We build uncrewed aircraft to order, for survey and relief operators who buy them singly. They now ask for an uncrewed fixed-wing carrier aircraft that takes cargo or small sensing drones to a remote site, lets them go and flies home.

1. Volume: 24 aircraft a year. Works cost should stay under €45,000 each.
2. Cargo: 15 kg, up to 430 x 250 x 270 mm high, let go downwards in flight. Trim must hardly change.
3. The cargo space opens within 20 s and stays shut without power.
4. It also carries one sensor canister of up to 2 kg with camera and radio. This is let go in flight, clear of the aircraft, and lands by parachute.
5. Cruise at 25 m/s or more, with 50 km of range and 15% of the charge left.
6. Battery drive at 89 V, to suit our chargers, with 13 kW available.
7. Ready to fly without cargo: 100 kg.
8. Limit load 3.8 g. Landing at 1.0 m/s of sink.
9. It steers, takes off and stops on a paved strip of 400 m.
10. Assembled, it stands in a hangar bay 6.6 m wide and 5.5 m deep.
11. It breaks down with hand tools, so that no section exceeds 4.0 x 2.2 m in our trailer.
12. It works from -10 to +40 °C, in light rain, and stands in the sun in black paint.
13. Ground crew can cut the propeller's drive from outside while the controls stay live.
14. We are a sheet-metal and light fabrication shop. We have no laminating room and no curing oven.

**Design reasoning**

**Loads from the brief**

1. *Design mass 123 kg.* The pieces add up to about 105 kg, wiring takes about 3 and cargo 15. At 3.8 g the wing lifts 123 x 9.81 x 3.8 = 4,590 N.
2. *Landing.* At 1.0 m/s, with lift equal to weight, the legs absorb ½ x 123 x 1² = 62 J.

**A tail that comes off**

3. *Twin booms and a pusher propeller.* A fuselage that runs to the tail would be about 4.98 m long, too long for the trailer. With the tail on two booms, the body ends behind the propeller at 3.55 m. The 810 mm propeller turns between the booms with about 309 mm to each. The tailplane joins the two fins about 200 mm above the propeller's disc.
4. *Booms of 63 x 1.2 mm in 7075.* At 3.8 g each carries about 230 N at the tail: 125 N of weight and 105 N of air load. That is 230 x 2,005 / 3,530 mm³ = 131 MPa at the socket's mouth, so stiffness governs. The tail moves about 77 mm; a 50 mm tube of the same wall would bend twice as far.

**Wing**

5. *Three sections, 6.0 m span.* A one-piece wing won't go in the trailer. The 1,040 mm centre section stays on the body, and each outer panel slides 439 mm onto a 46 mm joiner. The area of about 3.84 m² asks for a lift coefficient of 1.42 at 19 m/s, which needs flaps.
6. *A 46 x 4.5 mm joiner in 7075.* Half the lift, 2,290 N, acts about 1.14 m outside the wing's attachment, giving 2.6 kN m. The wing's own weight relieves about 0.5. The rest gives 2.1 kN m / 5,556 mm³ = 378 MPa, against a yield of about 500.
7. *A rear joiner, 25 mm, 320 mm behind.* The main tubes are round and can't hold pitch, so this one takes the booms' moment. Its holes in the outer panel are slotted fore and aft, so the two tubes don't fight.
8. *Aluminium skins on aluminium tubes.* Carbon skins need a laminating room. Carbon spars under aluminium skins fail differently: over 2.4 m and 40 K the skin grows 2.2 mm more than the spar, which a 0.15 mm glue line can't follow. Skins are 5052, 0.5 mm on wing and body and 0.4 mm on the tail and control surfaces. Stringers stiffen the wing skins.

**Letting things go without upsetting the aircraft**

9. *Bay under the wing.* Its middle is at station 2,105 and the balance point at about 2,063, so dropping 15 kg moves the balance about 6 mm. The battery packs stand in the nose, at 545, against the tail's weight.
10. *Two belly doors on one lead screw.* Two servos would be simpler, but they have no brake and need power to stay shut. A Tr8 x 2 screw locks itself: its slope, 2 / (π x 7) = 0.09, is below the friction of brass on steel, about 0.15. Its 155 mm stroke at 10 mm/s takes about 16 s. The rated 200 N gives 6.5 N m at each hinge when shut; a door of about 1 kg needs 1.5 N m, and the rest is for air.
11. *Cargo on two steel fingers.* A lug on each side of the cargo rides in an upright rail and rests on a finger. It is a block of PA12, 25 mm wide in the rail's 26, 100 high and 32 deep, which reaches from a 250 mm cargo to 1 mm short of the rail's back; a narrower cargo gets packing. A groove of 12 x 4 mm down its face passes the screw head in the rail. Its foot is level with the cargo's, which leaves about 30 mm above a 270 mm cargo. Two M5 screws, sunk in the groove and 70 mm apart, hold it: 420 N from a finger, 28 mm out, pulls the lower one with 420 x 28 / 70 = 168 N. Loaded, each finger springs down onto a ledge. The load lies along the servo's shaft, so it doesn't turn the servo.
12. *Canister in a tube under the right wing, leaving aft.* At 1,440 mm out it passes well outside the fin at 730. Ram air (480 Pa x 0.0106 m² = 5 N) and the tube's 4.5° slope (1.3 N) work against about 3 N of friction.

**Wheels behind the bay**

13. *Main wheels at 2,825.* The doors push them behind 2,420. At 2,500 the propeller would touch at 6.4° nose up with the legs in; here it is 9.4°, before the beam bends. The price is a nose wheel that carries 38% of the weight, and a nose that lifts only at an estimated 24 to 25.5 m/s.
14. *Cross beam and short oleo legs.* The two legs store 2 x 1,325 N x 0.04 m = 106 J. At 2,200 N a leg, the 60 x 30 x 3 mm beam in 7075 sees about 300 MPa through its bolt holes.
15. *Nose strut in 16 mm 42CrMo4.* With 2,000 N up and an assumed 800 N of drag at the axle it sees about 540 MPa, too much for aluminium at that diameter.

**Power and control**

16. *Direct-drive motor, 13 kW.* Two 44.4 V, 40 Ah packs in series give 89 V and 150 A. Drag of about 120 N at 28 m/s, at 68% efficiency, takes about 5 kW. Then 85% of 3.55 kWh lasts 0.60 h, or 61 km.
17. *One standard servo for all eight surfaces, which keeps the cost down.* The aileron is the worst: 480 Pa x 1.364 x 0.122² m³ x 0.18 = 1.8 N m. The servo is rated at 2 and stalls at 5.9, through equal 48 mm arms.
18. *Steering.* Turning at a standstill takes about 0.8 x 450 N x 0.03 m = 11 N m. That is above the servo's rated 8 but within its peak of 23.5. The link gives at 250 N, or 12 N m, which protects the gears. At the full 30° its lever shortens and that falls to 10 N m, so a loaded aircraft must be rolling to reach full lock.
19. *Separate circuits.* An outside plug breaks the motor's supply. A plain one, pulled at up to 150 A, would draw an arc beside the hand. This one has a pilot contact that feeds the contactor's coil and parts first, so the contactor breaks the current. The 12 V converter and a backup battery have their own switches, so the servos stay live.
20. *Cables.* The motor's plus and minus run laced together down the left side, away from the compass on the right. Tail leads run inside the booms, with plugs at wing, fin and tailplane. Brake leads run inside the gear beam.

**Making 24 a year**

- Body shells, belly doors and the tapered upper wing skins are pressed. The body's centre seam has 3° of draft for that.
- The other skins curve one way and are laser-cut and rolled.
- The nose cone and cowl carry no flight load, so they are vacuum-formed ABS.
- Frames, trays and most wing ribs are laser-cut birch plywood. Tabs locate the trays and beams in the frames.
- Ribs that take bolts, hinge bushes or the booms are aluminium plate.
- Tips, cuffs, fin feet, servo mounts and the cargo's lugs are sintered PA12, which needs no tools.
- Tubes are sawn and drilled in jigs.
- Motor, servos, legs, brakes, batteries and avionics are bought.

**Assembly and service**

1. Bond the frames, trays and beams into a skeleton.
2. Fit the gear anchors, door drive, rack, equipment and nose leg while it is open.
3. Bond on the shells from both sides, hang the doors and fit the main gear.
4. Build the wing and tail sections on the bench, and bolt down the centre wing.
5. Slide on the panels (one lock screw each), the booms and fins (two bolts each at each joint), then the tailplane (four bolts).
6. Fit the motor, batteries, nose, hatch and pod. Fit the propeller, and only then the safety plug.
7. To change a control surface, loosen the set screws on its rod, undo its link and draw the rod. An aileron shares its rod with the flap, which comes loose too. For an elevator, the tailplane comes off first.

**Check against the brief**

1. Cost: not costed, which must be done before release. Aluminium skins, laser-cut plywood, sintered fittings and the common servo serve it.
2. Cargo: met for size, with 480 x 288 x about 300 mm free. For trim, the balance moves only about 6 mm, but the effect of the open doors is still to be worked out. The catches are to be tested for release at 15 kg and, together, for holding at 15 x 9.81 x 3.8 x 1.5 = 840 N, which is limit load with the usual factor of 1.5. The cargo's lugs are to be tested with them.
3. Doors: about 16 s and self-locking by calculation; to be tested in the airstream.
4. Canister: about 1.7 kg. Release and landing are to be tested. Letting it go leaves 24 N m of roll to trim out.
5. Cruise 28 m/s and range 61 km: estimates, to be flown. They leave out the climb and the charge that the packs lose at -10 °C, which must be added.
6. 89 V: met. 13 kW: to be tested. 88.8 x 150 = 13.3 kW leaves little for the packs' voltage drop under load. If they fall short, packs for more than 150 A are needed.
7. Mass: missed, at about 105 kg before wiring. Thin metal skins need stringers and longerons. Packs of 35 Ah would reach 61 x 35 / 40 = 53 km before climb and cold are taken off, and save only about 2 kg, so we ask the buyer: will 108 kg with wiring do?
8. Limit load and landing: to be tested. The joiner, the booms and the gear beam hold limit load by calculation. With the factor of 1.5 the joiner sees 378 x 1.5 = 567 MPa, right at 7075's strength of about 570, so it needs a thicker wall. The skins may buckle between stringers before 3.8 g; that load must be calculated, and stringers added if it is too low. Then the wing needs a static test and the gear a drop test.
9. Strip: to be tested. The brakes alone give 87 N, or about 340 m from 22 m/s; the reversed propeller must shorten that. The take-off run isn't shown: 25.5 m/s in 400 m takes ½ x 123 x 25.5² / 400 = 100 N beyond drag, so the propeller's thrust must be established.
10. Hangar: met, 6.00 x 4.98 m.
11. Trailer: met. The largest section is 3.55 x 1.97 m, across the joiner's ends.
12. Weather: the wing's skins and tubes grow alike, but the spruce strips and plywood spars bonded along the skins grow less, spruce by about 1.8 mm over 2.4 m and 40 K. Those bonds need a sum, as do the glue and the ABS at the heat of black paint in the sun; heat, cold and rain are to be tested.
13. Outside cut-off: met for the circuits. The contactor must open before the plug's main contacts part, or the plug still draws its arc; that timing is to be tested at full current.
14. Shop: met, nothing is laminated or oven-cured.

The other weak spots are the booms' flexibility, which needs a flutter check, and the propeller's clearance in a hard, nose-high landing, to be recalculated with the beam bent.

**8 kg too many**

The model that follows still has the full weight and the joiner's 4.5 mm wall. The lugs go with the cargo, and like it aren't drawn. The thicker joiner, the flutter check and all the sums and tests named above hold up release; the weight waits for the buyer's answer.

design.py (build123d, millimetres) builds the pieces and their assembly, and ends with product, the parts list, where each made piece names the folder of its shop programs. Its other words: bodies: what moves as one, the first standing still; joins: how the copies of a body hold; joints: a tree, each at 0 in the pose drawn; stops: copies that meet at the end of a range; loops: pins that close a linkage; couples: gears, screws, belts and cables; rolls: how it runs on the floor; cables: drawn only; order: each copy with the way it comes from, and how far; show: about six seconds of the product at work; along: threaded on before the wire is fixed; yearly: how many are made in a year; spec: the ratings, loads, sizes and flows of such a product; drives: what moves each axis; tools: tool points with their payload; balances: it walks, flies, swims or balances; unit: two parts of one bought reducer or screw. Part 1 of 5:

FILE: design.py
"""Twin-boom carrier aircraft: high wing, pusher propeller, clamshell cargo bay, fixed tricycle gear.

x runs along the left wing, y aft from the nose tip, z up from the ground.

Bonded faces are etched and primed, and joined with toughened epoxy; trimmed edges are deburred before paint."""

import math
from bisect import bisect
from collections import defaultdict
from contextlib import contextmanager
from functools import cache

from build123d import *


# ---- Fits and stock
BOND = 0.15  # glue line
SEAM = 0.08  # a rim stands this far from its parting plane
PAINT = 0.06  # room for the skin's paint under a hatch
OVER = 40  # a forming tool runs this far past the trim line
SKIRT = 25  # and this far below the parting plane
FORM_FLOOR = 20  # where its base plate begins
LEAD_IN = 0.5
WEB, PLY, FRAME, FIREWALL = 4, 6, 9, 12  # plywood
TAB_DEPTH, TAB_WIDTH, TAB_PLAY = 4, 40, 0.35
PILOT, TAPPING_CLEAR = 2.2, 3.2  # for tapping screws 2.9
CLEAR = {3: 3.4, 4: 4.5, 5: 5.5, 6: 6.6, 8: 9}
PITCH = {3: 0.5, 4: 0.7, 5: 0.8, 6: 1, 8: 1.25}
M6_THREAD = (6, 14)  # a blind thread: size and depth
WASHER = {3: (3.2, 7, 0.5), 4: (4.3, 9, 0.8), 5: (5.3, 10, 1), 6: (6.4, 12, 1.6), 8: (8.4, 16, 1.6)}  # ISO 7089
LARGE_WASHER = {4: (4.3, 12, 1), 5: (5.3, 15, 1), 6: (6.4, 18, 1.6)}  # ISO 7093, on plywood and nylon

# ---- Fuselage. Rows: station, half width, top, widest line, bottom, fullness above and below
HULL_WALL, COVER_WALL = 0.5, 2  # the body's aluminium skin; the plastic nose cone and cowl, which carry no flight load
LEAN = math.tan(math.radians(3))  # draft on each side of the centre seam
HALF_WIDTH, TOP, WAIST, BELLY = 315, 807, 440, 234
LAP = COVER_WALL + 2  # the nose slides over the body, with room for the formed walls to vary
NOSE_ROOT = (HALF_WIDTH + LAP, TOP + LAP, WAIST, BELLY - LAP, 0.88, 0.88)
NOSE = ((0, 0, 440, 440, 440, 0.8, 0.8), (12, 44, 480, 440, 406, 0.8, 0.8), (55, 90, 536, 440, 368, 0.8, 0.85), (150, 152, 628, 440, 328, 0.84, 0.88),
        (310, 222, 736, 440, 288, 0.9, 0.88), (490, 280, 798, 440, 256, 0.9, 0.88), (700, *NOSE_ROOT), (800, *NOSE_ROOT))
NOSE_SEAM, BODY_FRONT, BAY_FRONT, BAY_REAR, BODY_END, COWL_END = 745, 711, 1790, 2420, 3260, 3436
BODY = ((660, HALF_WIDTH, TOP, WAIST, BELLY, 0.88, 0.88), (780, HALF_WIDTH, TOP, WAIST, BELLY, 0.88, 0.88),
        (BAY_FRONT, HALF_WIDTH, TOP, WAIST, 206, 0.88, 0.91), (BAY_REAR, HALF_WIDTH, 750, WAIST, 206, 0.88, 0.91),
        (2640, 305, 690, WAIST, 224, 0.88, 0.91), (2820, 284, 686, 450, 272, 0.86, 0.92), (BODY_END, 232, 686, 480, 274, 0.84, 0.92), (3300, 227, 686, 482, 274, 0.84, 0.92))
COWL = ((3220, 244, 688, 470, 254, 0.86, 0.94), (BODY_END, *BODY[-2][1:]), (3350, 190, 681, 515, 345, 0.77, 0.82),
        (COWL_END, 122, 673, 555, 440, 0.62, 0.62), (3480, 80, 668, 578, 496, 0.6, 0.6))
ZONES = {"nose": (NOSE, 1, NOSE_SEAM), "fore": (BODY, BODY_FRONT, BAY_FRONT), "bay": (BODY, BAY_FRONT, BAY_REAR),
         "rear": (BODY, BAY_REAR, BODY_END), "cowl": (COWL, BODY_END, COWL_END)}
HATCH_LINE, HATCH_GAP, POST_FLOOR = 770, 0.5, 18
HATCH_SCREWS, HATCH_SEAL = [(150, 770), (150, 1282), (150, 1735)], (212, 6, 495)  # the seal: its middle, width, length
ANTENNAS = (950, 1762)
CUFF_WALL, CUFF_EDGE, CUFF_END, CUFF_CHIN = 3, 1.8, 1985, 1925  # the root fairing: its wall, its blunt edge, and its ends above and below the wing
COWL_VENTS, COWL_DRAINS, COWL_VENT = [(-70, 385), (70, 385)], [(-45, 3292), (45, 3292)], 40  # outlets (x, z), drains (x, y)
SCOOP_Y, SCOOP_Z, SCOOP, SCOOP_WALL, SCOOP_HOLES = 3090, 478, (130, 34, 60), 3, (3125, 3172)  # ram air for the motor controller, on the left: length, depth, height
COWL_LIP, SEAM_STRAP = 20, 40  # bonded widths
SEAM_STRAPS = {"Fore strap": ("fore", 800, BAY_FRONT - FRAME, -1), "Belly strap": ("rear", BAY_REAR + FRAME, BODY_END - FIREWALL, -1), "Spine strap": ("rear", 2680, BODY_END - FIREWALL, 1)}

# ---- Frames, trays and beams
MID_FRAME = (BODY_FRONT + BAY_FRONT - FRAME) / 2  # front face
FORE_BAYS = ((BODY_FRONT + FRAME, MID_FRAME), (MID_FRAME + FRAME, BAY_FRONT - FRAME))
TRAY_Z, TRAY_HALF, TRAY_TABS = 400, 305, (110, 220)
HATCH_DECK_Z, HATCH_DECK_OPEN, HATCH_DECK_TAB = 764, 150, 100
BEAM_X, BEAM_DEPTH, BEAM_NOSE, KEEL_Z = 164.5, 100, 50, 520  # the beams run on to the nose frame as upper longerons, this deep
CLEAT, CLEAT_LONG, CLEAT_BOLT, BAY_BEAM_HOLES = (50, 50, 5), 60, (18, 32), (2200, 2285)  # the bolts: along it, and down from its top
SILL_Z, SILL_X, SILL_TAB = 451.5, 270, (270, 286)
LONGERON, LONGERON_WALL, LONGERON_X, LONGERON_Z = 20, 1, 304.2, 466.2  # the lower pair, bonded along the skins: 3.3 kN each at 3.8 g
PACK_PLAY, FENCE_PAD = 2, (30, 3)  # round a battery, in its fence; the pads' length and thickness
NOSE_SCREWS = [(288, 440), (284, 620), (110, 775)]
SHELF_FRONT, SHELF_HALF, GUSSET_X, GUSSET_TAB = 390, 180, 155, (315, 375)

# ---- Wing: a flat underside, and a drooped wedge of one size along the whole trailing edge
SPAN, JOINT, JOINT_GAP, PANEL_END = 6000, 520, 1, 2959
WING_Z, FLAT, WEDGE, NOSE_RUN = 713, 21, 122, 90  # parting plane, depth below it, length of the wedge, length of the lower nose
UNDERSIDE = WING_Z - FLAT
ROOT_EDGE, ROOT_CHORD, ROOT_HIGH, TIP_EDGE, TIP_HIGH, CREST = 1900, 780, 106, 1975, 35, 0.3
SWEEP = 6  # the hinge line runs forward
DROOP = 9  # the wedge's lower face carries on the flat underside, which gives a lift coefficient of 0.5 on the wheels
WING_WALL, TAIL_WALL, BLUNT, SKIN_BLUNT = 0.5, 0.4, 6, 3  # so much is trimmed off the wedge of a fin's head, and of a control surface
EDGE_LAP, EDGE_END = 2 * WING_WALL + BOND - FLAT, 118  # the fixed trailing edge, from the hinge line: the skins end in a bonded lap
FIXED_EDGE = ((0, FLAT), (24, FLAT - 24 * FLAT / WEDGE), (96, EDGE_LAP), (108, EDGE_LAP))
TIP_ROUND, TIP_WALL, TIP_END, TIP_EDGE_THICK, TIP_PEG = 5, 2, 3.5, 1.8, 24  # a square end at the wing's full depth
SPAR_Y, SPAR_Z, SPAR_D, SPAR_WALL, SPAR_END = 2120, 11, 50, 1.9, 2090  # further out the skins carry the wing alone
JOINER_D, JOINER_WALL, JOINER_HALF, LOCK_X = 46, 4.5, 960, 900
RIBS = (960, 1220, 1760, 2080, 2380, 2680, PANEL_END - PLY / 2)
PANELS = {"centre": (-JOINT, JOINT), "outer": (JOINT + JOINT_GAP, PANEL_END)}
CENTRE_RIB_X, ATTACH_X, LOAD_RIB, POD_RIB, RIB_RIM, RIB_ROOF = 320, 130, 10, 8, 10, 21
RIB_THREAD, WIRE_HOLE, WING_BOLTS = 19, 8, (2030, 2370)
REAR_JOINER_Y, REAR_JOINER_Z, REAR_JOINER_D, REAR_JOINER_WALL, REAR_JOINER_HALF = 2440, 8, 25, 1.5, 681  # with the joiner, it takes the booms' moment across the joint
RIB_POSTS, STRINGER, STRINGER_PLAY = (2000, 2080, 2160, 2240, 2320, 2400), (8, 10), 1  # an angle of the skin's sheet: bonded flange, web
STRINGERS = {"Long stringer": 2410, "Outer stringer": 2150, "Mid stringer": 1560, "Short stringer": 1010}
STRINGER_ROOT, STRINGER_PAST_BOOM = 535, 790  # where they begin
UPPER_STRINGERS = (*((back, STRINGER_ROOT, "Long stringer") for back in (85, 185, 285, 385)), *((back, STRINGER_ROOT, "Mid stringer") for back in (135, 235, 335, 440)),
                   (505, STRINGER_PAST_BOOM, "Outer stringer"))  # so far behind the root's leading edge
LOWER_STRINGERS = tuple(zip(RIB_POSTS[1:], (STRINGER_ROOT, *[STRINGER_PAST_BOOM] * 3), STRINGERS))
NOSE_STRIP = ((0.15, -1), (3.1, -7), (9.5, -7), (9.5, 7), (3.1, 7), (0.15, 1))  # behind each leading edge's seam, from the skin's inside
EDGE_RIB_HIGH, EDGE_RIB_END, CLOSING_RIB = 23, 92, 5  # a rib behind the rear spar, and the thickness of those that carry the hinge rod
LOOM_Y, LOOM_Z, LOOM_X, PLUG_SIZE = 2200, 22, 70, (34, 18)
BLISTER_AT, BLISTER = (2330, 2250), (85, 120, 32)

# ---- Control surfaces. In a hinge's frame x runs along it, y aft, and the servo lies on the -z side
NOSE_R, COVE, END_GAP, HINGE_PLATE, HINGE_ROD = 20, 10, 4, 3, 4
REAR_SPAR_Y, ROD_EYE, ROD_POINT, BUSH_SEAT, HORN_HOLE = -31, 4.1, 1, 5.5, 3.1  # the seat is H7 for the bush 4 x 5.5
TONGUE_FACE, FLOAT_FACE, TONGUE_HIGH, CLAMP_THICK, SLOT_WIDE, SLOT_END, SLOT_CORNER = -2.5, -5.5, 14, 6, 30, 28, 3.5  # only the hinge at the horn locates a surface
ARM, LINK, BALL_WIDE = 48, 100, 7
POCKET_X, POCKET_Y, HATCH_RIM = (-46, 14), (-124, -58), 12
POCKET_SCREWS = [(x, y) for x in (POCKET_X[0] - 6, POCKET_X[1] + 6) for y in (POCKET_Y[0] - 6, POCKET_Y[1] + 6)]
SERVO, SERVO_AXIS, SERVO_DOWN, SERVO_EAR, SERVO_ARM_Z = (20, 40.4), 10.1, 26.7, 2.5, 15.5  # standard servo case
SERVO_HOLES = [(x, SERVO[1] / 2 - SERVO_AXIS + y) for x in (-5, 5) for y in (-24.75, 24.75)]
FLAP_AT, AILERON_AT, ELEVATOR_AT = 1115, 2230, 351.5
SURFACES = {  # length, hinge slots, the slot with the horn, angle as it stands, travel
    "Flap": (444, (0,), 0, 0, (0, 35)), "Aileron": (1364, (-295, 295), 295, 0, (-20, 20)),
    "Rudder": (383, (-117, 117), -117, 0, (-25, 25)), "Elevator": (691, (-164, 164), 164, 15, (-25, 25))}

# ---- Booms and tail
BOOM_X, BOOM_D, BOOM_WALL, BOOM_FRONT, BOOM_END = 730, 63, 1.2, 2340, 4860
BOOM_Z, BOOM_SLOPE = 688, 1  # its height under the rudder's hinge; it rises into the wing, whose underside stays smooth
BOOM_BOLTS, BOOM_RIB, BOOM_RIB_X, BOOM_WIRE_Y, BOOM_HOLE, BOOM_NOSE = (2612, 2672), 4, 52, 2205, 18, 8
SOCKET_D, SOCKET_WALL, SOCKET_ENDS = 66, 1.4, (2150, 2690)  # the boom slides into it
YOKES, YOKE_THICK, YOKE_RIM, YOKE_TAB = (2158, 2362), 5, 5, 30  # the plates that hold it between two ribs
BOOM_RIB_HOLES, OVER_SOCKET = ((BOOM_WIRE_Y, 16, 44), (2268, 28, 52), (2324, 24, 36)), 61  # station, height, diameter; the looms cross at this height
COUPLING = (16, 14, 26, 2)  # a tail lead's plug and socket: diameter, length on each side of the flange, flange, its thickness
TAIL_CHORD, FIN_EDGE, TAILPLANE_EDGE, TAILPLANE_Z = 380, 4570, 4600, 1185
FIN_FOOT, FIN_HEAD, FIN_TOP, FIN_RAKE = 736, 1125, 1314, 8.5
TAIL_NOSE = WEDGE - TAIL_CHORD  # the leading edge, from the hinge
TAIL_SPAR_Y, TAIL_SPAR_D, TAIL_SPAR_WALL = -180, 25, 1.5
FIN_BOLT_Z = BOOM_Z - TAIL_SPAR_Y * math.tan(math.radians(BOOM_SLOPE))
FIN_SPAR = (FIN_BOLT_Z - BOOM_D / 2 + 1, 1230)
FOOT_R, FOOT_BOLTS, FOOT_WIRE_Y, FIN_MID_RIB = BOOM_D / 2 + 4, (TAIL_SPAR_Y, -10), -100, 18
TAILPLANE_HALF, END_RIB = BOOM_X - FLAT, 8
TAILPLANE_BOLTS, TAILPLANE_WIRE_Y, TAILPLANE_RIBS = (-110, -50), -146, (120, 400, TAILPLANE_HALF - END_RIB - PLY / 2)

# ---- Landing gear
GEAR_Y, GEAR_Z, GEAR_BEAM, GEAR_WALL, GEAR_HALF = 2825, 250, (60, 30), 3, 680
LEG_X, LEG_THICK, LEG_BOLT, AXLE_D = 648, 18, 15, 10
LEG_D, LEG_PISTON, LEG_OUT, LEG_STROKE, LEG_HEAD, LEG_FOOT = 24, 16, 66, 40, (46, 26, 26), (38, 24)  # a short oleo leg; its barrel ends so far above the axle
BRAKE_D, BRAKE_LONG, BRAKE_GAP, BRAKE_SCREW, BRAKE_THREAD = 48, 16.5, 0.2, 13.5, (3, 9)  # between the leg and the wheel
ARMATURE_THICK, ARMATURE_BORE, ARMATURE_PCD, ARMATURE_SINK = 5, 27, 36, 3.4
BRAKE_LEAD_AT, LEAD_GROMMET, TYRE_WALL = (192, 2740), (WIRE_HOLE, 5, 10, 1.5), 5  # where a brake's lead leaves the belly; its grommets: groove, bore, lips, their thickness
MAIN_TYRE, NOSE_TYRE, HUB_WIDE, HUB_D, HUB_FLANGE = (115, 40), (84, 32), 32, 46, 52
BEARING = (10, 26, 8)  # 6000
ANCHOR_X, ANCHOR_Z, ANCHOR, ANCHOR_BOLT, ANCHOR_SCREWS, POST_D = 111, 310, (90, 25, 100), 30, ((-20, 36), (14, 62)), 25
BACKING, DRAG_SHEET, DRAG_LONG, DRAG_SCREWS, DRAG_THREAD, DRAG_BOLTS = 3, 4, 170, (32, 88), (8, 16), ((60, 20), (60, 85), (150, 20))  # from the anchor's foot and the frame
ANCHOR_THREAD, LEG_THREAD, POST_HOLE, DRAG_HOLE, AXLE_SEAT = (8, 17), (6, 20), 27, 8.2, AXLE_D + 0.05
GEAR_FRAME = GEAR_Y - ANCHOR[1] / 2  # rear face
FAIRING = ((0, 0, 228, 228, 228, 0.6, 0.6), (15, 34, 256, 228, 196, 0.62, 0.66), (80, 68, 284, 232, 164, 0.7, 0.8), (230, 86, 296, 244, 150, 0.8, 0.85),
           (330, 85, 296, 250, 154, 0.8, 0.8), (480, 60, 290, 260, 208, 0.75, 0.7), (560, 22, 278, 264, 250, 0.7, 0.7))
FAIRING_X, FAIRING_Y, FAIRING_WALL, FAIRING_SCREWS = 612, 2540, 1.5, [(-24, 14), (8, 14)]
STRUT_Y, STRUT_D, TRAIL, FORK_Z, FORK_GAP, FORK_SHEET = 768, 16, 30, 92, 40, 3
FORK_CROWN, FORK_REACH, FORK_HOLE = 6, (-16, 24), 10.1
BLOCK_Z, BLOCK_THICK, BLOCK_SCREW, BLOCK_SIDE, COLLAR, STRUT_HOLE = (312, 470), 16, 10, -15, (40, 10), 40
STRUT_POST, POST_Z, POST_BOLTS = (70, 42, 3), (292, 756), [(16, 368), (16, 738)]  # a channel up the nose frame: width, flange, wall
OLEO_D, OLEO_PISTON, OLEO_Z, OLEO_FLANGE, OLEO_SOCKET, OLEO_TRAVEL = 30, 22, (297, 540), (38, 5), 45, (-30, 60)  # it stands 30 into its stroke
STEERING_Z, STEERING_THICK, STEERING_HUB, STEERING_BORE, STRUT_SEAT = 405, 12, 46, OLEO_D + 0.05, 34  # the seat is H7 for the bush
STEERING_SERVO, STEERING_AXIS, STEERING_DOWN = (30, 60), 15, 42  # large servo case
STEERING_HOLES = [(x, STEERING_SERVO[1] / 2 - STEERING_AXIS + y) for x in (-9, 9) for y in (-34.5, 34.5)]

# ---- Bay doors, their drive and the cargo rack
BAY_Y = (BAY_FRONT + BAY_REAR) / 2
DOOR_GAP, DOOR_SEAM, DOOR_SWING, DOOR_RIB_DEPTH = 2, 3.5, 90, 32
DOOR_TUBE, DOOR_TUBE_WALL, SENSOR_SCREW = 16, 1.5, 5.5
LEAF, LEAF_THICK, KNUCKLE_D, PIANO_LONG = 16, 1, 5, 600
LEAF_X = HALF_WIDTH - HULL_WALL - BOND - LEAF_THICK  # inner face
DOOR_X = LEAF_X + KNUCKLE_D / 2
SCREW_Y, SLIDER, SLIDER_PIN, GUIDE_X, GUIDE_D, NUT_SCREW = 1820, (290, 24, 16), 135, 45, 8, 8
GUIDE_SEAT, SLIDER_THREAD = 10, (3, 11)  # the seat is H7 for the bush
LEVER, LEVER_ANGLE, DOOR_LINK = 70, 175, 190
LINK_Y = SCREW_Y + SLIDER[1] / 2
DOOR_RIBS = (LINK_Y - PLY / 2, BAY_Y, 2380)
BRACKET_TOP, BRACKET_HALF, BRACKET_DEEP, BRACKET_SHEET, BRACKET_BOLTS = 625, 65, 58, 3, [(45, 480), (45, 580)]
NEMA_PITCH, NEMA_PILOT = 31, 22  # NEMA 17
RACK_Z, RACK_HALF, RACK_SHEET, RACK_LIP, RACK_BOLT, RACK_OPEN = 330, 220, 2, 32, (200, 350), 480
RAIL, RAIL_WALL, RAIL_Z, RAIL_SCREWS, CATCH_X = (30, 16), 2, (352, 675), (605, 660), 192
CATCH_Z, CATCH_THICK, CATCH_REACH, DISC, DISC_SCREW = 16, 1.5, 47, (20, 4), 7  # the finger lies on the servo's disc
RAIL_X = BEAM_X - FRAME / 2  # its back
FOOT_SCREWS, RAIL_FOOT_SCREW = [(RAIL_X + 7, -22), (RAIL_X + 7, 4)], 370

THRUST_Z, MOTOR_Y, MOTOR_PLATE, MOTOR_D, MOTOR_LONG, MOTOR_PCD = 560, 3430, 6, 130, 75, 60
STANDOFF, STANDOFF_D, COWL_SCREW = 62, 14, 88
PROP_D, PROP_PITCH, PROP_HUB, PROP_PCD, PROP_WASHER = 810, 508, (72, 30), 50, 5
CONTROLLER_Z, FIREWALL_WIRE = 415, (120, 470)

# ---- Equipment: place on the tray (x, y), then width, length, height
UNITS = {"Contactor": ((150, 900), (56, 56, 58)), "Main fuse": ((150, 1080), (36, 90, 30)), "Converter": ((-150, 1060), (76, 112, 32)),
         "Power monitor": ((150, 1195), (40, 44, 30)), "Charge socket": ((282, 905), (40, 44, 54)), "Safety socket": ((282, 990), (40, 44, 54)),
         "Master switch": ((291, 1070), (38, 36, 50)), "Backup switch": ((291, 1145), (38, 36, 50)),
         "Radio": ((-160, 1650), (56, 84, 20)), "Stepper driver": ((40, 1680), (56, 86, 22))}
CONTROLLER, FAN = (90, 150, 38), (80, 15)
SOCKETS, SWITCHES = ("Safety socket", "Charge socket"), {"Master switch": "Master toggle", "Backup switch": "Backup toggle"}  # all reached through the left side
PROBE_Y, PROBE, TOGGLE_HOLE = 1340, (8, 90, 150, 30), 22  # the air data probe: tube, stand-off, length, foot
BATTERY, BATTERY_Y, STRAPS = (162, 280, 105), 545, (470, 620)
BACKUP, BACKUP_AT = (44, 136, 30), (0, 1110)
AUTOPILOT, AUTOPILOT_AT, DAMPER = (56, 96, 26), (-160, 1400), (15, 8)
STRAP, STRAPPED, PADS_Z = (25, 1.5), 2 * BATTERY[0] + DAMPER[1], (20, 85)  # four pads part the packs, and leave them room to swell
RECEIVER_AT, PLUG_Z, PLUG_HOLE = (-90, 1745), 436, 30
BOARD, BOARD_AT, BOARD_HOLES, BOARD_CORNER, BOARD_LIFT = (170, 110, 1.6), (0, 1430), (160, 100), 4, 8

# ---- Underwing pod: a clear tube that lets a sensor canister out aft, to come down on its parachute; lengths along its axis
POD_AT, POD_PITCH = (-1440, 1765, 607), 4.5
SLEEVE_D, SLEEVE_WALL, SLEEVE_LONG, RING_D, RING_THICK, HANGERS, LUG = 124, 2, 740, 136, 6, (400, 600), 76
CAPSULE_D, CAPSULE_WALL, CAPSULE_FRONT, CAPSULE_LONG, TAIL_CONE = 116, 1.5, 300, 350, 354
DOME_D, BEZEL_D, BEZEL_THICK, STORE_FRONT, STORE_SHOULDER, STOP_BORE = 64, 88, 6, 200, 290, 108
STORE_MOUTH, BEZEL_PCD, STORE_SPIGOT, STORE_WALL, STORE_COLLAR = 68, 78, 12, 2, 26
STORE_TRAY, STORE_TRAY_Y, STORE_BATTERY_AT, STORE_RADIO_AT, CHUTE = 52, 14, 330, 500, (200, 110, 12)  # the parachute's can: length, and its lid's diameter and height
RUNNER, RUNNER_PLAY = (8, 1.5), 0.3
LATCH_AT, LATCH_R, LATCH_REACH, LATCH_GROOVE, LATCH_SLOT = 646, 85, 26, (3, 7), 56  # its servo stands in the rear hanger
PYLON_SCREWS, PYLON, PYLON_POST, LUG_SCREW, LATCH_LEAD = (2206, 2352), (2150, 2428, 30, 8), (28, 18), 7, (8.5, 2398, 6)


def lever_tip(swing):
    """Where the left door's link is pinned, as (x, z)."""
    turn = math.radians(LEVER_ANGLE + swing)
    return DOOR_X + LEVER * math.cos(turn), WAIST + LEVER * math.sin(turn)


def slider_height(swing):
    x, z = lever_tip(swing)
    return z + math.sqrt(DOOR_LINK**2 - (x - SLIDER_PIN) ** 2)


SLIDER_Z = slider_height(0)
STROKE = SLIDER_Z - slider_height(DOOR_SWING)
BRACKET_FLOOR = SLIDER_Z - STROKE - SLIDER[2] / 2  # the slider's lower stop
SENSORS_Z = (SLIDER_Z + SLIDER[2] / 2 - 1, BRACKET_FLOOR + 12)  # they switch 1 before shut and 12 before open; the autopilot counts the last steps
GUIDE_LONG = BRACKET_TOP - BRACKET_SHEET - BRACKET_FLOOR
DECK_Z = UNDERSIDE - PLY
BEAM_Z = DECK_Z - BEAM_DEPTH / 2
SHELL_RIM = UNDERSIDE - 0.5
HINGE_Y = ROOT_EDGE + ROOT_CHORD - WEDGE + JOINT * math.tan(math.radians(SWEEP))  # at the centre line
STANDOFF_LONG = MOTOR_Y - MOTOR_PLATE - BODY_END
GUIDE_ROD, MOTOR_STANDOFF = (GUIDE_D, GUIDE_LONG, 4, 9), (STANDOFF_D, STANDOFF_LONG, 6, 18)  # diameter, length, thread, its depth
FIN_MID = (FIN_FOOT + FIN_HEAD) / 2

WING = Pos(0, 0, WING_Z)
HINGE = Pos(0, HINGE_Y) * Rot(0, 0, -SWEEP)  # in the wing's frame
FIN = Plane((BOOM_X, FIN_EDGE - TAIL_NOSE, FIN_MID), (0, 0, -1), (1, 0, 0)).location
TAILPLANE = Pos(0, TAILPLANE_EDGE - TAIL_NOSE, TAILPLANE_Z)
FIN_BASE, BOOM_TILT = Pos(BOOM_X, FIN_EDGE - TAIL_NOSE), Rot(-BOOM_SLOPE, 0, 0)
BOOM = FIN_BASE * Pos(0, 0, BOOM_Z) * BOOM_TILT * Rot(-90, 0, 0) * Pos(0, 0, TAIL_NOSE - FIN_EDGE)  # its z counts the stations, and its y points down
TIP_BED = Pos(PANEL_END, 2200) * Rot(0, 0, 40)  # the tip stands aslant in the powder bed
POD = Pos(*POD_AT) * Rot(-90 - POD_PITCH, 0, 0)
LATCH_SEAT = Pos(0, -LATCH_R, LATCH_AT) * Rot(0, 0, 180)  # in the pod's frame
MOTOR = Pos(0, MOTOR_Y, THRUST_Z) * Rot(-90, 0, 0)
X, Y, Z = Vector(1, 0, 0), Vector(0, 1, 0), Vector(0, 0, 1)
UP = (Align.CENTER, Align.CENTER, Align.MIN)
DOWN = (Align.CENTER, Align.CENTER, Align.MAX)


# ======== Shapes that several pieces share

def both(points):
    """The points and their mirror images in x."""
    return [(way * p[0], *p[1:]) for p in points for way in (1, -1)]


def block(x0, x1, y0, y1, z0, z1):
    return Solid.make_box(x1 - x0, y1 - y0, z1 - z0, Plane((x0, y0, z0)))


def window(x0, x1, y0, y1, radius=0):
    with BuildSketch() as sketch:
        with Locations(((x0 + x1) / 2, (y0 + y1) / 2)):
            RectangleRounded(abs(x1 - x0), y1 - y0, radius) if radius else Rectangle(abs(x1 - x0), y1 - y0)
    return sketch.sketch


def windows(*sizes):
    """Windows (x0, x1, y0, y1, radius); one that doesn't cross the middle has a twin."""
    return [window(way * s[0], way * s[1], *s[2:]) for s in sizes for way in ((1, -1) if s[0] > 0 else (1,))]


def teardrop(x0, x1, base, centre, radius):
    """A base line at y = base, and the tangents from its ends to a round eye."""
    eye, way = Vector(centre), math.copysign(1, centre[1] - base)
    ends = [Vector(x0, base), Vector(x1, base)]
    touch = [eye + (p - eye).normalized().rotate(Axis.Z, turn * way * math.degrees(math.acos(radius / (p - eye).length))) * radius for p, turn in zip(ends, (-1, 1))]
    with BuildSketch() as sketch:
        with BuildLine():
            Polyline(touch[0], *ends, touch[1])
            ThreePointArc(touch[0], eye + Vector(0, way * radius), touch[1])
        make_face()
    return sketch.sketch


def tapped(d, depth):
    """A blind tapped hole down from z = 0, drilled three pitches deeper."""
    down = Plane((0, 0, 0), z_dir=(0, 0, -1))
    return Solid.make_cylinder(d / 2, depth, down).fuse(Solid.make_cylinder((d - PITCH[d]) / 2, depth + 3 * PITCH[d], down))


def facing(point, way):
    return Plane(point, z_dir=way).location


def mirrored(part):
    with BuildPart() as other:
        add(part.mirror(Plane.YZ))
    return other.part


def tube(d, wall, start, end):
    with BuildPart() as length:
        with BuildSketch(Plane.XY.offset(start)):
            Circle(d / 2)
            if wall:
                Circle(d / 2 - wall, mode=Mode.SUBTRACT)
        extrude(amount=end - start)
    return length.part


def sleeve(d, bore, long):
    """A turned sleeve with its edges broken."""
    with BuildPart() as piece:
        Cylinder(d / 2, long, align=UP)
        chamfer(piece.edges().filter_by(GeomType.CIRCLE), 0.3)
        Hole(bore / 2)
    return piece.part


def channel(web, flange, width, sheet):
    """A sheet bent to a U with an inside radius of one thickness: the web on z = 0, between flanges at x = +-width / 2 that rise in z.
    The flanges are sketches in (y, z) that start above the bend."""
    box = web.bounding_box()
    with BuildPart() as bent:
        with BuildSketch(Plane.XZ.offset(-box.max.Y)):
            with Locations((0, 4 * sheet)):
                RectangleRounded(width, 8 * sheet, 2 * sheet)
                RectangleRounded(width - 2 * sheet, 6 * sheet, sheet, mode=Mode.SUBTRACT)
            Rectangle(width, 2 * sheet, align=(Align.CENTER, Align.MIN), mode=Mode.INTERSECT)
            Rectangle(width - 4 * sheet, 4 * sheet, mode=Mode.SUBTRACT)
        extrude(amount=box.size.Y)
        extrude(web, amount=sheet, dir=(0, 0, 1))
        for way, side in zip((1, -1), flange):
            extrude(Plane.YZ.offset(way * width / 2) * side, amount=sheet, dir=(-way, 0, 0))
    return bent.part


def blend(knots, values, t):
    """A smooth curve through the values that never overshoots them."""
    rates = [(b - a) / (q - p) for a, b, p, q in zip(values, values[1:], knots, knots[1:])]
    slopes = [rates[0], *(2 * p * q / (p + q) if p * q > 0 else 0 for p, q in zip(rates, rates[1:])), rates[-1]]
    k = min(max(bisect(knots, t) - 1, 0), len(rates) - 1)
    h = knots[k + 1] - knots[k]
    s = (t - knots[k]) / h
    return (1 + 2 * s) * (1 - s) ** 2 * values[k] + s * (1 - s) ** 2 * h * slopes[k] + s * s * (3 - 2 * s) * values[k + 1] + s * s * (s - 1) * h * slopes[k + 1]


@cache
def hull_sizes(rows, y):
    """At station y: the widest line's height, then half width, top, -bottom and the two corners' reach."""
    knots = [math.sqrt(r[0]) for r in rows]
    half, top, mid, low, above, below = (blend(knots, [r[k] for r in rows], math.sqrt(max(y, 0))) for k in range(1, 7))
    return mid, half, top, -low, math.hypot(half, top - mid) * (3 * above + 4) / 8, math.hypot(half, mid - low) * (3 * below + 4) / 8


def hull_quarters(rows, y, wall):
    """Control points of the upper and the lower left quarter at station y, one wall inside the surface."""
    mid = hull_sizes(rows, y)[0]
    ball = [(hull_sizes(rows, y + wall * math.sin(a)), wall * math.cos(a)) for a in map(math.radians, range(-88, 89, 4))]
    half, top, low = (min(sizes[k] - inward for sizes, inward in ball) for k in (1, 2, 3))
    quarters = []
    for k, way, high in ((4, 1, top - mid), (5, -1, low + mid)):
        corner = math.hypot(half, high)
        reach = min(sizes[k] + way * (sizes[0] - mid) * high / corner - inward for sizes, inward in ball)
        full = (8 * reach / corner - 4) / 3
        points = ((0, high), (full * half, high - full * half * LEAN), (half, full * high), (half, 0))
        quarters.append([Vector(x, y, mid + way * z) for x, z in points])
    return quarters


def hull_wire(rows, y, wall, skirt=None):
    """The whole outline at station y; with a skirt, the left half, carried on so far past the centre seam."""
    upper, lower = hull_quarters(rows, y, wall)
    curves = [upper, lower[::-1]]
    if skirt is None:
        curves += [[Vector(-p.X, y, p.Z) for p in quarter] for quarter in (lower, upper[::-1])]
        return Wire([Edge.make_bezier(*c) for c in curves])
    back = [lower[0], *(q[0] + (q[0] - q[1]) * (skirt / q[1].X) for q in (lower, upper)), upper[0]]
    return Wire([*(Edge.make_bezier(*c) for c in curves), *(Edge.make_line(a, b) for a, b in zip(back, back[1:]))])


def lofted(rows, y0, y1, wall, skirt=None, count=26):
    a, b = math.sqrt(y0), math.sqrt(y1)
    return Solid.make_loft([hull_wire(rows, (a + (b - a) * k / (count - 1)) ** 2, wall, skirt) for k in range(count)])


@cache
def hull(zone, wall=0, half=True):
    """A length of the fuselage, or with a wall the room inside it, running on past its trim lines."""
    rows, front, rear = ZONES[zone]
    more = OVER if wall else OVER / 2
    return lofted(rows, max(front - more, 1 + wall), rear + more, wall, (SKIRT if wall else 5) if half else None, 44 if zone == "nose" else 26)


def across(y):
    """The plane of a frame whose rear face is at station y."""
    return Plane.XZ.offset(-y)


def hull_outline(zone, y):
    """What fits inside the skin at station y, as (x, z)."""
    cut = hull(zone, (HULL_WALL if ZONES[zone][0] is BODY else COVER_WALL) + BOND, False).intersect(Face.make_rect(2000, 2000, across(y)))
    return across(y).to_local_coords(cut.faces()[0])


def hull_inside(rows, y, depth):
    return across(y).to_local_coords(Face(hull_wire(rows, y, depth)))


def on_hull(y, axis, value, upper, depth=HULL_WALL + BOND):
    """The point of what fits inside the body's skin, on the upper or lower left quarter at station y, whose x (axis 0) or z (axis 2) has that value."""
    a, b, c, d = hull_quarters(BODY, y, depth)[not upper]
    low, high, rising = 0, 1, tuple(d)[axis] > tuple(a)[axis]
    for _ in range(30):
        t = (low + high) / 2
        point = a * (1 - t) ** 3 + b * 3 * (1 - t) ** 2 * t + c * 3 * (1 - t) * t * t + d * t**3
        low, high = (t, high) if (tuple(point)[axis] < value) == rising else (low, t)
    return point


def crossing(gap, low, high):
    """Where gap, which is positive at low, comes to nothing."""
    for _ in range(30):
        middle = (low + high) / 2
        low, high = (middle, high) if gap(middle) > 0 else (low, middle)
    return middle


def eased(points, wall):
    """Thirteen points along a cubic curve, moved in by the wall, and the curve's direction at its ends."""
    a, b, c, d = map(Vector, points)
    spots, ways = [], []
    for k in range(13):
        t, s = k / 12, 1 - k / 12
        ways.append(((b - a) * s * s + (c - b) * 2 * s * t + (d - c) * t * t) / 4)
        spots.append(a * s**3 + b * 3 * s * s * t + c * 3 * s * t * t + d * t**3 + Vector(ways[-1].Y, -ways[-1].X).normalized() * wall)
    return spots, [ways[0], ways[-1]]


def foil_curves(chord, high, wall):
    """One side of an aerofoil from the leading edge back: the nose, and on a cambered side the run down to the wedge."""
    if high == FLAT:
        return [eased(((0, 0), (0, 0.7 * FLAT), (0.3 * NOSE_RUN, FLAT), (NOSE_RUN, FLAT)), wall)]
    crest, run = CREST * chord, (1 - CREST) * chord - WEDGE
    back = ((crest, high), (crest + 0.35 * run, high), (crest + 0.8 * run, FLAT + 0.2 * run * FLAT / WEDGE), (crest + run, FLAT))
    return [eased(((0, 0), (0, 0.5 * high), (0.35 * crest, high), (crest, high)), wall), eased(back, wall)]


def chained(curves, corners=()):
    return [*(Edge.make_spline(spots, ways, parameters=list(range(13)), scale=False) for spots, ways in curves), *(Edge.make_line(a, b) for a, b in zip(corners, corners[1:]))]


def foil_side(chord, high, wall, skirt=0):
    """That side as edges, with its trailing edge last; a skirt carries it on below the parting plane."""
    curves, slope = foil_curves(chord, high, wall), math.atan2(FLAT, WEDGE)
    corners = [curves[-1][0][-1]]
    if high == FLAT:
        corners.append(Vector(chord - WEDGE - wall * math.tan(slope / 2), FLAT - wall))
    corners.append(Vector(chord - wall / math.sin(slope) + skirt / math.tan(slope), -skirt))
    if skirt:
        corners += [Vector(wall - skirt * LEAN, -skirt), Vector(wall, 0)]
    return chained(curves, corners)


def foil(edge, chord, high, wall=0):
    """The whole aerofoil as a face in (y, z)."""
    lower = [e.mirror(Plane.XZ) for e in foil_side(chord, FLAT, wall)]
    return Pos(edge, 0) * Face(Wire(foil_side(chord, high, wall) + lower))


def edge_curve(hinge, wall, lap=EDGE_LAP):
    """The fixed trailing edge's upper face, from the hinge line down to the lap."""
    return eased([(hinge + y, max(z, lap)) for y, z in FIXED_EDGE], wall)


def wing_side(chord, high, wall, skirt):
    """A side of the wing with its drooped trailing edge, which runs on past the trim line and down to the skirt."""
    cambered = high != FLAT
    curves, floor = foil_curves(chord, high, wall) + [edge_curve(chord - WEDGE, wall)] * cambered, -skirt - FLAT * cambered
    last = curves[-1][0][-1]
    end = Vector(chord + OVER / 2 - wall * math.tan(math.pi / 8), last.Y)
    return chained(curves, [last, end, Vector(end.X + end.Y - floor, floor), Vector(wall + floor * LEAN, floor), Vector(wall, 0)])


def foil_half(x, edge, chord, high, wall, side=foil_side):
    """One side with its skirt, standing at x; high below 0 gives the flat side, under the parting plane."""
    wire = Wire(side(chord, abs(high), wall, SKIRT if wall else 5))
    return Plane.YZ.offset(x) * Pos(edge, 0) * (wire if high > 0 else wire.mirror(Plane.XZ))


def wing_at(x):
    """Leading edge, chord and height of the outer panel at x."""
    share = (x - JOINT) / (PANEL_END - JOINT)
    edge = ROOT_EDGE + share * (TIP_EDGE - ROOT_EDGE)
    return edge, HINGE_Y + WEDGE - x * math.tan(math.radians(SWEEP)) - edge, ROOT_HIGH + share * (TIP_HIGH - ROOT_HIGH)


def wing_ceiling(x, y, depth=WING_WALL + BOND):
    """Height of what fits under the upper skin."""
    edge, chord, high = wing_at(x)
    nose, back = (spots for spots, _ in foil_curves(chord, high, depth))
    spots = nose + back[1:]
    return blend([p.X for p in spots], [p.Y for p in spots], min(y - edge, spots[-1].X))


@cache
def wing_half(panel, upper, wall=0):
    """The upper or lower half of a panel, or with a wall the room inside it."""
    more = OVER if wall else OVER / 2
    ends = (PANELS[panel][0] - more, PANELS[panel][1] + more)
    sections = [(x, *wing_at(JOINT if panel == "centre" else x)) for x in ends]
    root, tip = (foil_half(x, edge, chord, high if upper else -FLAT, wall, wing_side) for x, edge, chord, high in sections)
    sides = [Face(Wire.make_polygon([a @ 0, a @ 1, b @ 1, b @ 0])) if a.geom_type == GeomType.LINE else Face.make_surface_from_curves(a, b)
             for a, b in zip(root.edges(), tip.edges())]
    return Solid(Shell([Face(root), Face(tip), *sides])).fix()


@cache
def tail_half(long, upper, wall=0):
    more = OVER if wall else OVER / 2
    return Solid.extrude(Face(foil_half(-long / 2 - more, TAIL_NOSE, TAIL_CHORD, FLAT if upper else -FLAT, wall)), (long + 2 * more, 0, 0))


def tail_foil(wall=0):
    return foil(TAIL_NOSE, TAIL_CHORD, FLAT, wall)


def wedge(wall):
    """A control surface's section about its hinge, as (y, z)."""
    r, slope = NOSE_R - wall, math.asin(NOSE_R / WEDGE)
    touch = Vector(r * math.sin(slope), r * math.cos(slope))
    with BuildSketch() as sketch:
        with BuildLine():
            ThreePointArc(touch, (-r, 0), (touch.X, -touch.Y))
            Polyline(touch, (r / math.sin(slope), 0), (touch.X, -touch.Y))
        make_face()
    return sketch.sketch


# ======== Fuselage skins

def fuselage_skin(zone, trim, half=True, wall=HULL_WALL):
    with BuildPart() as skin:
        add(hull(zone, 0, half))
        add(hull(zone, wall, half), mode=Mode.SUBTRACT)
        add(trim, mode=Mode.INTERSECT)
    return skin.part


@cache
def make_nose_left():
    return fuselage_skin("nose", block(SEAM, 400, 0, NOSE_SEAM, 0, 900), wall=COVER_WALL)


def make_nose_right():
    return mirrored(make_nose_left())


@cache
def fore_shell():
    with BuildPart() as shell:
        add(fuselage_skin("fore", block(SEAM, 400, BODY_FRONT + BOND, BAY_FRONT - SEAM, 0, HATCH_LINE)))
        with Locations((0, STRUT_Y, 0)):
            Cylinder(STRUT_HOLE / 2, WAIST, align=UP, mode=Mode.SUBTRACT)
    return shell.part


def service_holes():
    """Station, height and diameter of the holes for the plugs, the switches and the air data probe"""
    return [*((UNITS[name][0][1], PLUG_Z, d) for names, d in ((SOCKETS, PLUG_HOLE), (SWITCHES, TOGGLE_HOLE)) for name in names), (PROBE_Y, WAIST, CLEAR[6])]


def make_fore_shell_left():
    with BuildPart() as shell:
        add(fore_shell())
        for y, z, d in service_holes():
            with Locations(facing((HALF_WIDTH, y, z), X)):
                Cylinder(d / 2, 20, mode=Mode.SUBTRACT)
    return shell.part


def make_fore_shell_right():
    return mirrored(fore_shell())


@cache
def make_bay_side_left():
    return fuselage_skin("bay", block(SEAM, 400, BAY_FRONT + SEAM, BAY_REAR - SEAM, WAIST + DOOR_SEAM, SHELL_RIM))


def make_bay_side_right():
    return mirrored(make_bay_side_left())


@cache
def make_door_left():
    return fuselage_skin("bay", block(DOOR_GAP / 2, 400, BAY_FRONT + DOOR_GAP, BAY_REAR - DOOR_GAP, 0, WAIST - DOOR_SEAM))


def make_door_right():
    return mirrored(make_door_left())


def brake_lead_seat():
    """In the left belly's skin, with z square to it and inward."""
    here, beside, behind = (on_hull(BRAKE_LEAD_AT[1] + v, 0, BRAKE_LEAD_AT[0] + u, False, HULL_WALL / 2) for u, v in ((0, 0), (1, 0), (0, 1)))
    return facing(here, (beside - here).cross(behind - here))


@cache
def rear_shell():
    with BuildPart() as shell:
        add(fuselage_skin("rear", block(SEAM, 400, BAY_REAR + SEAM, BODY_END, 0, SHELL_RIM)))
        with Locations((ANCHOR_X - ANCHOR_BOLT, GEAR_Y, 0), (ANCHOR_X + ANCHOR_BOLT, GEAR_Y, 0)):
            Cylinder(POST_HOLE / 2, WAIST, align=UP, mode=Mode.SUBTRACT)
        with Locations(brake_lead_seat()):
            Cylinder(WIRE_HOLE / 2, 8 * HULL_WALL, mode=Mode.SUBTRACT)
    return shell.part


def make_rear_shell_left():
    with BuildPart() as shell:
        add(rear_shell())
        with Locations(*[facing((0, y, SCOOP_Z), X) for y in SCOOP_HOLES]):
            Cylinder(COWL_VENT / 2, HALF_WIDTH, align=UP, mode=Mode.SUBTRACT)
    return shell.part


def make_rear_shell_right():
    return mirrored(rear_shell())


def make_air_scoop():
    long, deep, high = SCOOP
    side = hull_sizes(BODY, SCOOP_Y)[1]
    with BuildPart() as scoop:
        for wall, mode in ((0, Mode.ADD), (SCOOP_WALL, Mode.SUBTRACT)):
            mouth, tail = (side + deep - wall, SCOOP_Y), (side - deep, SCOOP_Y + long - wall)
            with BuildSketch(Plane.XY.offset(SCOOP_Z)):
                with BuildLine():
                    Bezier(mouth, (mouth[0], SCOOP_Y + 0.6 * long), (side, tail[1]), tail)
                    Polyline(tail, (tail[0], SCOOP_Y), mouth)
                make_face()
            extrude(amount=high / 2 - wall, both=True, mode=mode)
        add(Pos(BOND, 0, 0) * hull("rear", 0, False), mode=Mode.SUBTRACT)
    return scoop.part


STRAP_ROOM = 2 * HULL_WALL + BOND


def seam_strap(name):
    """It lies behind the centre seam, and both shells are bonded to it.."""
    zone, front, rear, way = SEAM_STRAPS[name]
    with BuildPart() as strap:
        add(hull(zone, HULL_WALL + BOND, False) & block(-SEAM_STRAP / 2, SEAM_STRAP / 2, front + BOND, rear - BOND, *sorted((WAIST, WAIST + way * 400))))
        add(hull(zone, STRAP_ROOM, False), mode=Mode.SUBTRACT)
    return strap.part


def make_fore_strap():
    return seam_strap("Fore strap")


def make_belly_strap():
    return seam_strap("Belly strap")


def make_spine_strap():
    return seam_strap("Spine strap")


def hatch_holes():
    return {11: both(HATCH_SCREWS), CLEAR[6]: [(0, y) for y in ANTENNAS]}


def make_hatch():
    with BuildPart() as hatch:
        add(fuselage_skin("fore", block(-400, 400, NOSE_SEAM + 1, BAY_FRONT - 1, HATCH_LINE + HATCH_GAP, 900), False))
        for d, places in hatch_holes().items():
            with Locations(*places):
                Cylinder(d / 2, TOP + 1, align=UP, mode=Mode.SUBTRACT)
    return hatch.part


def make_cowl():
    with BuildPart() as cowl:
        add(fuselage_skin("cowl", block(-400, 400, BODY_END + 0.5, COWL_END, 0, 900), False, COVER_WALL))
        with BuildSketch(across(COWL_END)):
            with Locations(*COWL_VENTS):
                Circle(COWL_VENT / 2)
        extrude(amount=COWL_END - BODY_END, mode=Mode.SUBTRACT)
        with Locations(*COWL_DRAINS):
            Cylinder(COWL_VENT / 2, WAIST, align=UP, mode=Mode.SUBTRACT)
    return cowl.part


@cache
def make_cuff_left():
    """The fairing between the fuselage's shoulder and the wing's leading edge. It ends on the wing in a blunt edge."""
    edge = [(x, crossing(lambda y: on_hull(y, 0, x, True, CUFF_EDGE).Z - WING_Z - wing_ceiling(JOINT, y, -BOND), ROOT_EDGE, CUFF_END - 1)) for x in range(0, 281, 20)]
    with BuildPart() as cuff:
        add(fuselage_skin("bay", block(SEAM, 400, BAY_FRONT + 0.5, CUFF_END, UNDERSIDE, 900), wall=CUFF_WALL))
        extrude(Plane.YZ * Pos(0, WING_Z) * foil(*wing_at(JOINT), -BOND), amount=JOINT, both=True, mode=Mode.SUBTRACT)
        add(block(0, 400, CUFF_CHIN, CUFF_END + 1, 0, WING_Z), mode=Mode.SUBTRACT)
        with BuildSketch(Plane.XY.offset(WING_Z)):
            with BuildLine():
                Spline(*edge)
                Polyline(edge[-1], (edge[-1][0], CUFF_END + 1), (0, CUFF_END + 1), edge[0])
            make_face()
        extrude(amount=TOP - WING_Z, dir=Z, mode=Mode.SUBTRACT)
    return cuff.part


def make_cuff_right():
    return mirrored(make_cuff_left())


def make_hatch_post():
    x, y = HATCH_SCREWS[0]
    with BuildPart() as post:
        Cylinder(10, 50, align=UP)
        add(Pos(-x, -y, -HATCH_DECK_Z) * hull("fore", HULL_WALL + BOND, False), mode=Mode.INTERSECT)
        with Locations((0, 0, 50)):
            CounterBoreHole(CLEAR[5] / 2, 5.25, 50 - POST_FLOOR, 50)
        Cylinder(3.5, 1.5, align=UP, mode=Mode.SUBTRACT)  # for the tee nut's barrel
    return post.part


# ======== Frames, trays and beams

def slots(points, wide, high):
    return [Pos(*p) * window(-(wide + TAB_PLAY) / 2, (wide + TAB_PLAY) / 2, -(high + TAB_PLAY) / 2, (high + TAB_PLAY) / 2) for p in both(points)]


def fore_slots():
    return slots([(x, TRAY_Z - PLY / 2) for x in TRAY_TABS], TAB_WIDTH, PLY) + slots([(HATCH_DECK_TAB, HATCH_DECK_Z - PLY / 2)], TAB_WIDTH, PLY)


def bay_slots(beam_high):
    return slots([(BEAM_X, BEAM_Z)], FRAME, beam_high) + slots([(sum(SILL_TAB) / 2, SILL_Z)], SILL_TAB[1] - SILL_TAB[0], FRAME) + longeron_notches()


def keel_slots():
    return slots([(BEAM_X, KEEL_Z)], FRAME, TAB_WIDTH)


def longeron_notches():
    half = (LONGERON + TAB_PLAY) / 2
    return windows((LONGERON_X - half, 400, LONGERON_Z - half, LONGERON_Z + half))


def strap_notch(y, way):
    """Where a seam strap passes the frame whose front face is at y."""
    level = way * min(way * hull_quarters(BODY, v, STRAP_ROOM + BOND)[way < 0][0].Z for v in (y, y + FRAME)) - way * SEAM_STRAP / 2 * LEAN * 1.5
    return window(-SEAM_STRAP / 2 - 0.5, SEAM_STRAP / 2 + 0.5, *sorted((level, level + way * 20)))


def plate(outline, cuts, holes, thick):
    """A flat piece on z = 0: its outline, less the cuts and the round holes {diameter: places}."""
    with BuildPart() as piece:
        with BuildSketch():
            add(outline)
            for cut in cuts:
                add(cut, mode=Mode.SUBTRACT)
            for d, places in holes.items():
                with Locations(*places):
                    Circle(d / 2, mode=Mode.SUBTRACT)
        extrude(amount=thick)
    return piece.part


def centred(flat):
    """A flat piece about z = 0, so that it serves either side."""
    with BuildPart() as piece:
        add(Pos(0, 0, -flat.bounding_box().center().Z) * flat)
    return piece.part


def make_nose_ring():
    return plate(hull_outline("nose", BODY_FRONT - FRAME), [hull_inside(BODY, BODY_FRONT, 44)], {6.5: both(NOSE_SCREWS)}, FRAME)

def make_nose_frame():
    cuts = windows((-262, 262, 430, 712, 70), (50, 135, 285, 370, 30), (175, 262, 300, 370, 30)) + longeron_notches()
    cuts += fore_slots() + slots([(GUSSET_X, sum(GUSSET_TAB) / 2)], FRAME, GUSSET_TAB[1] - GUSSET_TAB[0])
    holes = {CLEAR[5]: both(NOSE_SCREWS), CLEAR[6]: both([(BLOCK_SCREW, BLOCK_Z[0]), *POST_BOLTS])}
    return plate(hull_outline("fore", BODY_FRONT), cuts, holes, FRAME)


def make_mid_frame():
    beams = windows((BEAM_X - (FRAME + TAB_PLAY) / 2, BEAM_X + (FRAME + TAB_PLAY) / 2, 700, HATCH_DECK_Z - PLY + BOND))
    cuts = windows((-276, 276, 420, 730, 80), (15, 266, 262, 375, 45)) + beams + fore_slots() + longeron_notches() + [strap_notch(MID_FRAME, -1)]
    return plate(hull_outline("fore", MID_FRAME), cuts, {}, FRAME)


def sensor_screws():
    return both([(SENSOR_SCREW, z) for z in SENSORS_Z])


def make_bay_front_frame():
    cuts = windows((78, 140, 425, 720, 25), (189, 276, 490, 720, 35), (15, 160, 245, 372, 30), (176, 252, 265, 325, 25), (165, 255, 420, 470, 20), (-55, 55, 645, 745, 30)) + fore_slots() + bay_slots(BEAM_DEPTH)
    return plate(hull_outline("fore", BAY_FRONT - FRAME), cuts, {CLEAR[5]: both([RACK_BOLT, *BRACKET_BOLTS]), PILOT: sensor_screws()}, FRAME)


def make_bay_rear_frame():
    cuts = windows((-140, 140, 350, 645, 50), (188, 272, 490, 650, 35), (165, 255, 375, 468, 30), (15, 245, 250, 320, 30)) + [window(-400, 400, DECK_Z, 900)] + bay_slots(TAB_WIDTH) + keel_slots()
    return plate(hull_outline("rear", BAY_REAR + FRAME), cuts, {CLEAR[5]: both([RACK_BOLT])}, FRAME)


def make_gear_frame():
    cuts = windows((-140, 140, 425, 645, 50), (188, 248, 410, 590, 28), (-48, 48, 315, 395, 30)) + keel_slots() + [strap_notch(GEAR_FRAME - FRAME, way) for way in (1, -1)]
    screws = [(ANCHOR_X + x, ANCHOR_Z + z) for x, z in ANCHOR_SCREWS]
    return plate(hull_outline("rear", GEAR_FRAME), cuts, {CLEAR[8]: both(screws)}, FRAME)


def make_firewall():
    holes = {CLEAR[6]: both([(STANDOFF, THRUST_Z + way * STANDOFF) for way in (1, -1)]), 44: both([FIREWALL_WIRE]), 80: [(0, THRUST_Z)],
             PILOT: both([(CONTROLLER[1] / 2 + 6, CONTROLLER_Z)])}
    return plate(hull_outline("rear", BODY_END), keel_slots() + windows((-140, 140, 308, 360, 22), (92, 150, 525, 650, 25), (95, 150, 380, 432, 22)), holes, FIREWALL)


def make_cowl_ring():
    """Its lip follows the cowl's taper."""
    screws = [(COWL_SCREW, THRUST_Z), (-COWL_SCREW, THRUST_Z), (0, THRUST_Z + COWL_SCREW), (0, THRUST_Z - COWL_SCREW)]
    holes = {MOTOR_D + 12: [(0, THRUST_Z)], CLEAR[4]: screws, 16: both([(STANDOFF, THRUST_Z + way * STANDOFF) for way in (1, -1)])}
    with BuildPart() as ring:
        add(hull("cowl", COVER_WALL + BOND, False) & block(-400, 400, COWL_END - COWL_LIP, COWL_END, 0, 900))
        add(hull("cowl", COVER_WALL + 3, False) & block(-400, 400, BODY_END, MOTOR_Y, 0, 900), mode=Mode.SUBTRACT)
        with BuildSketch(across(COWL_END)):
            for d, places in holes.items():
                with Locations(*places):
                    Circle(d / 2)
        extrude(amount=COWL_END - MOTOR_Y, mode=Mode.SUBTRACT)
    return ring.part


def make_cowl_spigot():
    """On the firewall; it centres the cowl's front rim."""
    return plate(hull_outline("cowl", BODY_END + PLY), [hull_inside(COWL, BODY_END + PLY, 14)], {}, PLY)


def tabbed(half, front, rear, tabs, front_tabs=True):
    with BuildSketch() as sketch:
        add(window(-half, half, front, rear, 0))
        for x, _ in both([(x, 0) for x in tabs]):
            add(window(x - TAB_WIDTH / 2, x + TAB_WIDTH / 2, front - TAB_DEPTH * front_tabs, rear + TAB_DEPTH))
    return sketch.sketch


def unit_screws(name):
    (x, y), (_, long, _) = UNITS[name]
    return [(x, y + way * (long / 2 + 6)) for way in (1, -1)]


def servo_window(size=SERVO, axis=SERVO_AXIS):
    return window(-size[0] / 2 - 0.3, size[0] / 2 + 0.3, -axis - 0.3, size[1] - axis + 0.3)


def strap_slots(x, wide, stations):
    return [window(x + way * (wide / 2 - 1), x + way * (wide / 2 + 7), y - 14, y + 14, 2) for way in (1, -1) for y in stations]


STEERING_PLAN = Pos(LINK, STRUT_Y) * Rot(0, 0, 90)


def make_front_tray():
    cuts = [window(-36, 36, BODY_FRONT, STRUT_Y + 24, 4), STEERING_PLAN * servo_window(STEERING_SERVO, STEERING_AXIS), window(-275, -80, 750, 960, 25), window(150, 275, 750, 835, 25),
            window(-55, 105, 830, 1005, 25), window(190, 255, 1040, 1215, 25), window(-275, -205, 985, 1215, 25), window(195, 250, 860, 1015, 25), window(55, 115, 1030, 1215, 25),
            window(-180, -55, 1150, 1215, 25), window(-100, -55, 1030, 1125, 20), *strap_slots(BACKUP_AT[0], BACKUP[0], [BACKUP_AT[1]])]
    pilots = [(STEERING_PLAN * Pos(*p)).position for p in STEERING_HOLES] + [p for name in UNITS if UNITS[name][0][1] < MID_FRAME for p in unit_screws(name)]
    return plate(tabbed(TRAY_HALF, *FORE_BAYS[0], TRAY_TABS), cuts, {PILOT: pilots}, PLY)


def board_screws():
    return [(BOARD_AT[0] + a * BOARD_HOLES[0] / 2, BOARD_AT[1] + b * BOARD_HOLES[1] / 2) for a in (1, 0, -1) for b in (1, -1)]


def make_rear_tray():
    cuts = [window(110, 280, 1285, 1500, 25), window(110, 280, 1530, 1750, 25), window(-280, -210, 1285, 1750, 25), window(-185, 85, 1505, 1585, 25), window(-110, 85, 1285, 1355, 25),
            window(-110, -10, 1610, 1750, 25)]
    return plate(tabbed(TRAY_HALF, *FORE_BAYS[1], TRAY_TABS), cuts, {PILOT: board_screws() + unit_screws("Radio") + unit_screws("Stepper driver")}, PLY)


def hatch_deck(bay, opening, screws):
    """It is bonded to the beams below it and to the shells at its edges."""
    half = on_hull(MID_FRAME, 2, HATCH_DECK_Z, True).X
    return plate(tabbed(half, *FORE_BAYS[bay], [HATCH_DECK_TAB]), [window(-HATCH_DECK_OPEN, HATCH_DECK_OPEN, *opening, 40)], {6.5: both(screws)}, PLY)


def make_front_hatch_deck():
    return hatch_deck(0, (800, 1220), HATCH_SCREWS[:1])


def make_rear_hatch_deck():
    return hatch_deck(1, (1305, 1705), HATCH_SCREWS[1:])


def make_battery_shelf():
    cuts = [*strap_slots(0, STRAPPED, STRAPS), *windows((20, 130, 500, 590, 20))]
    return plate(tabbed(SHELF_HALF + 6, SHELF_FRONT, BODY_FRONT, TRAY_TABS[:1], False), cuts, {}, PLY)


def fence(wide, long, rim, straps):
    """A frame round a battery's foot, notched for its straps."""
    room = window(-wide / 2 - PACK_PLAY, wide / 2 + PACK_PLAY, -long / 2 - PACK_PLAY, long / 2 + PACK_PLAY)
    return plate(window(-wide / 2 - rim[0], wide / 2 + rim[0], -long / 2 - rim[1], long / 2 + rim[1], 6), [room, *strap_slots(0, wide, straps)], {}, FRAME)


def make_battery_fence():
    return fence(STRAPPED, BATTERY[1], (18, 14), [y - BATTERY_Y for y in STRAPS])


def make_backup_fence():
    return fence(*BACKUP[:2], (18, 12), [0])


def make_shelf_gusset():
    top = TRAY_Z - PLY
    with BuildPart() as gusset:
        with BuildSketch(Plane.YZ):
            Polygon((SHELF_FRONT + 20, top), (SHELF_FRONT + 20, top - 22), (BODY_FRONT, GUSSET_TAB[0] - 12), (BODY_FRONT, top), align=None)
            add(window(BODY_FRONT - 10, BODY_FRONT + FRAME, *GUSSET_TAB))
            with Locations((650, 355), (580, 362)):
                Circle(17, mode=Mode.SUBTRACT)
            with Locations(*[(y, top) for y in STRAPS]):
                Rectangle(STRAP[0] + 3, 6, mode=Mode.SUBTRACT)
        extrude(amount=FRAME / 2, both=True)
    return gusset.part


def girder(outline, tabs, holes, cuts=()):
    """A plywood web that runs fore and aft. tabs: (front, rear, height) of the strip whose ends stand in the frames."""
    with BuildPart() as web:
        with BuildSketch(Plane.YZ):
            Polygon(*outline, align=None)
            add(window(tabs[0], tabs[1], tabs[2] - TAB_WIDTH / 2, tabs[2] + TAB_WIDTH / 2))
            for cut in cuts:
                add(cut, mode=Mode.SUBTRACT)
            for d, places in holes.items():
                with Locations(*places):
                    Circle(d / 2, mode=Mode.SUBTRACT)
        extrude(amount=FRAME / 2, both=True)
    return web.part
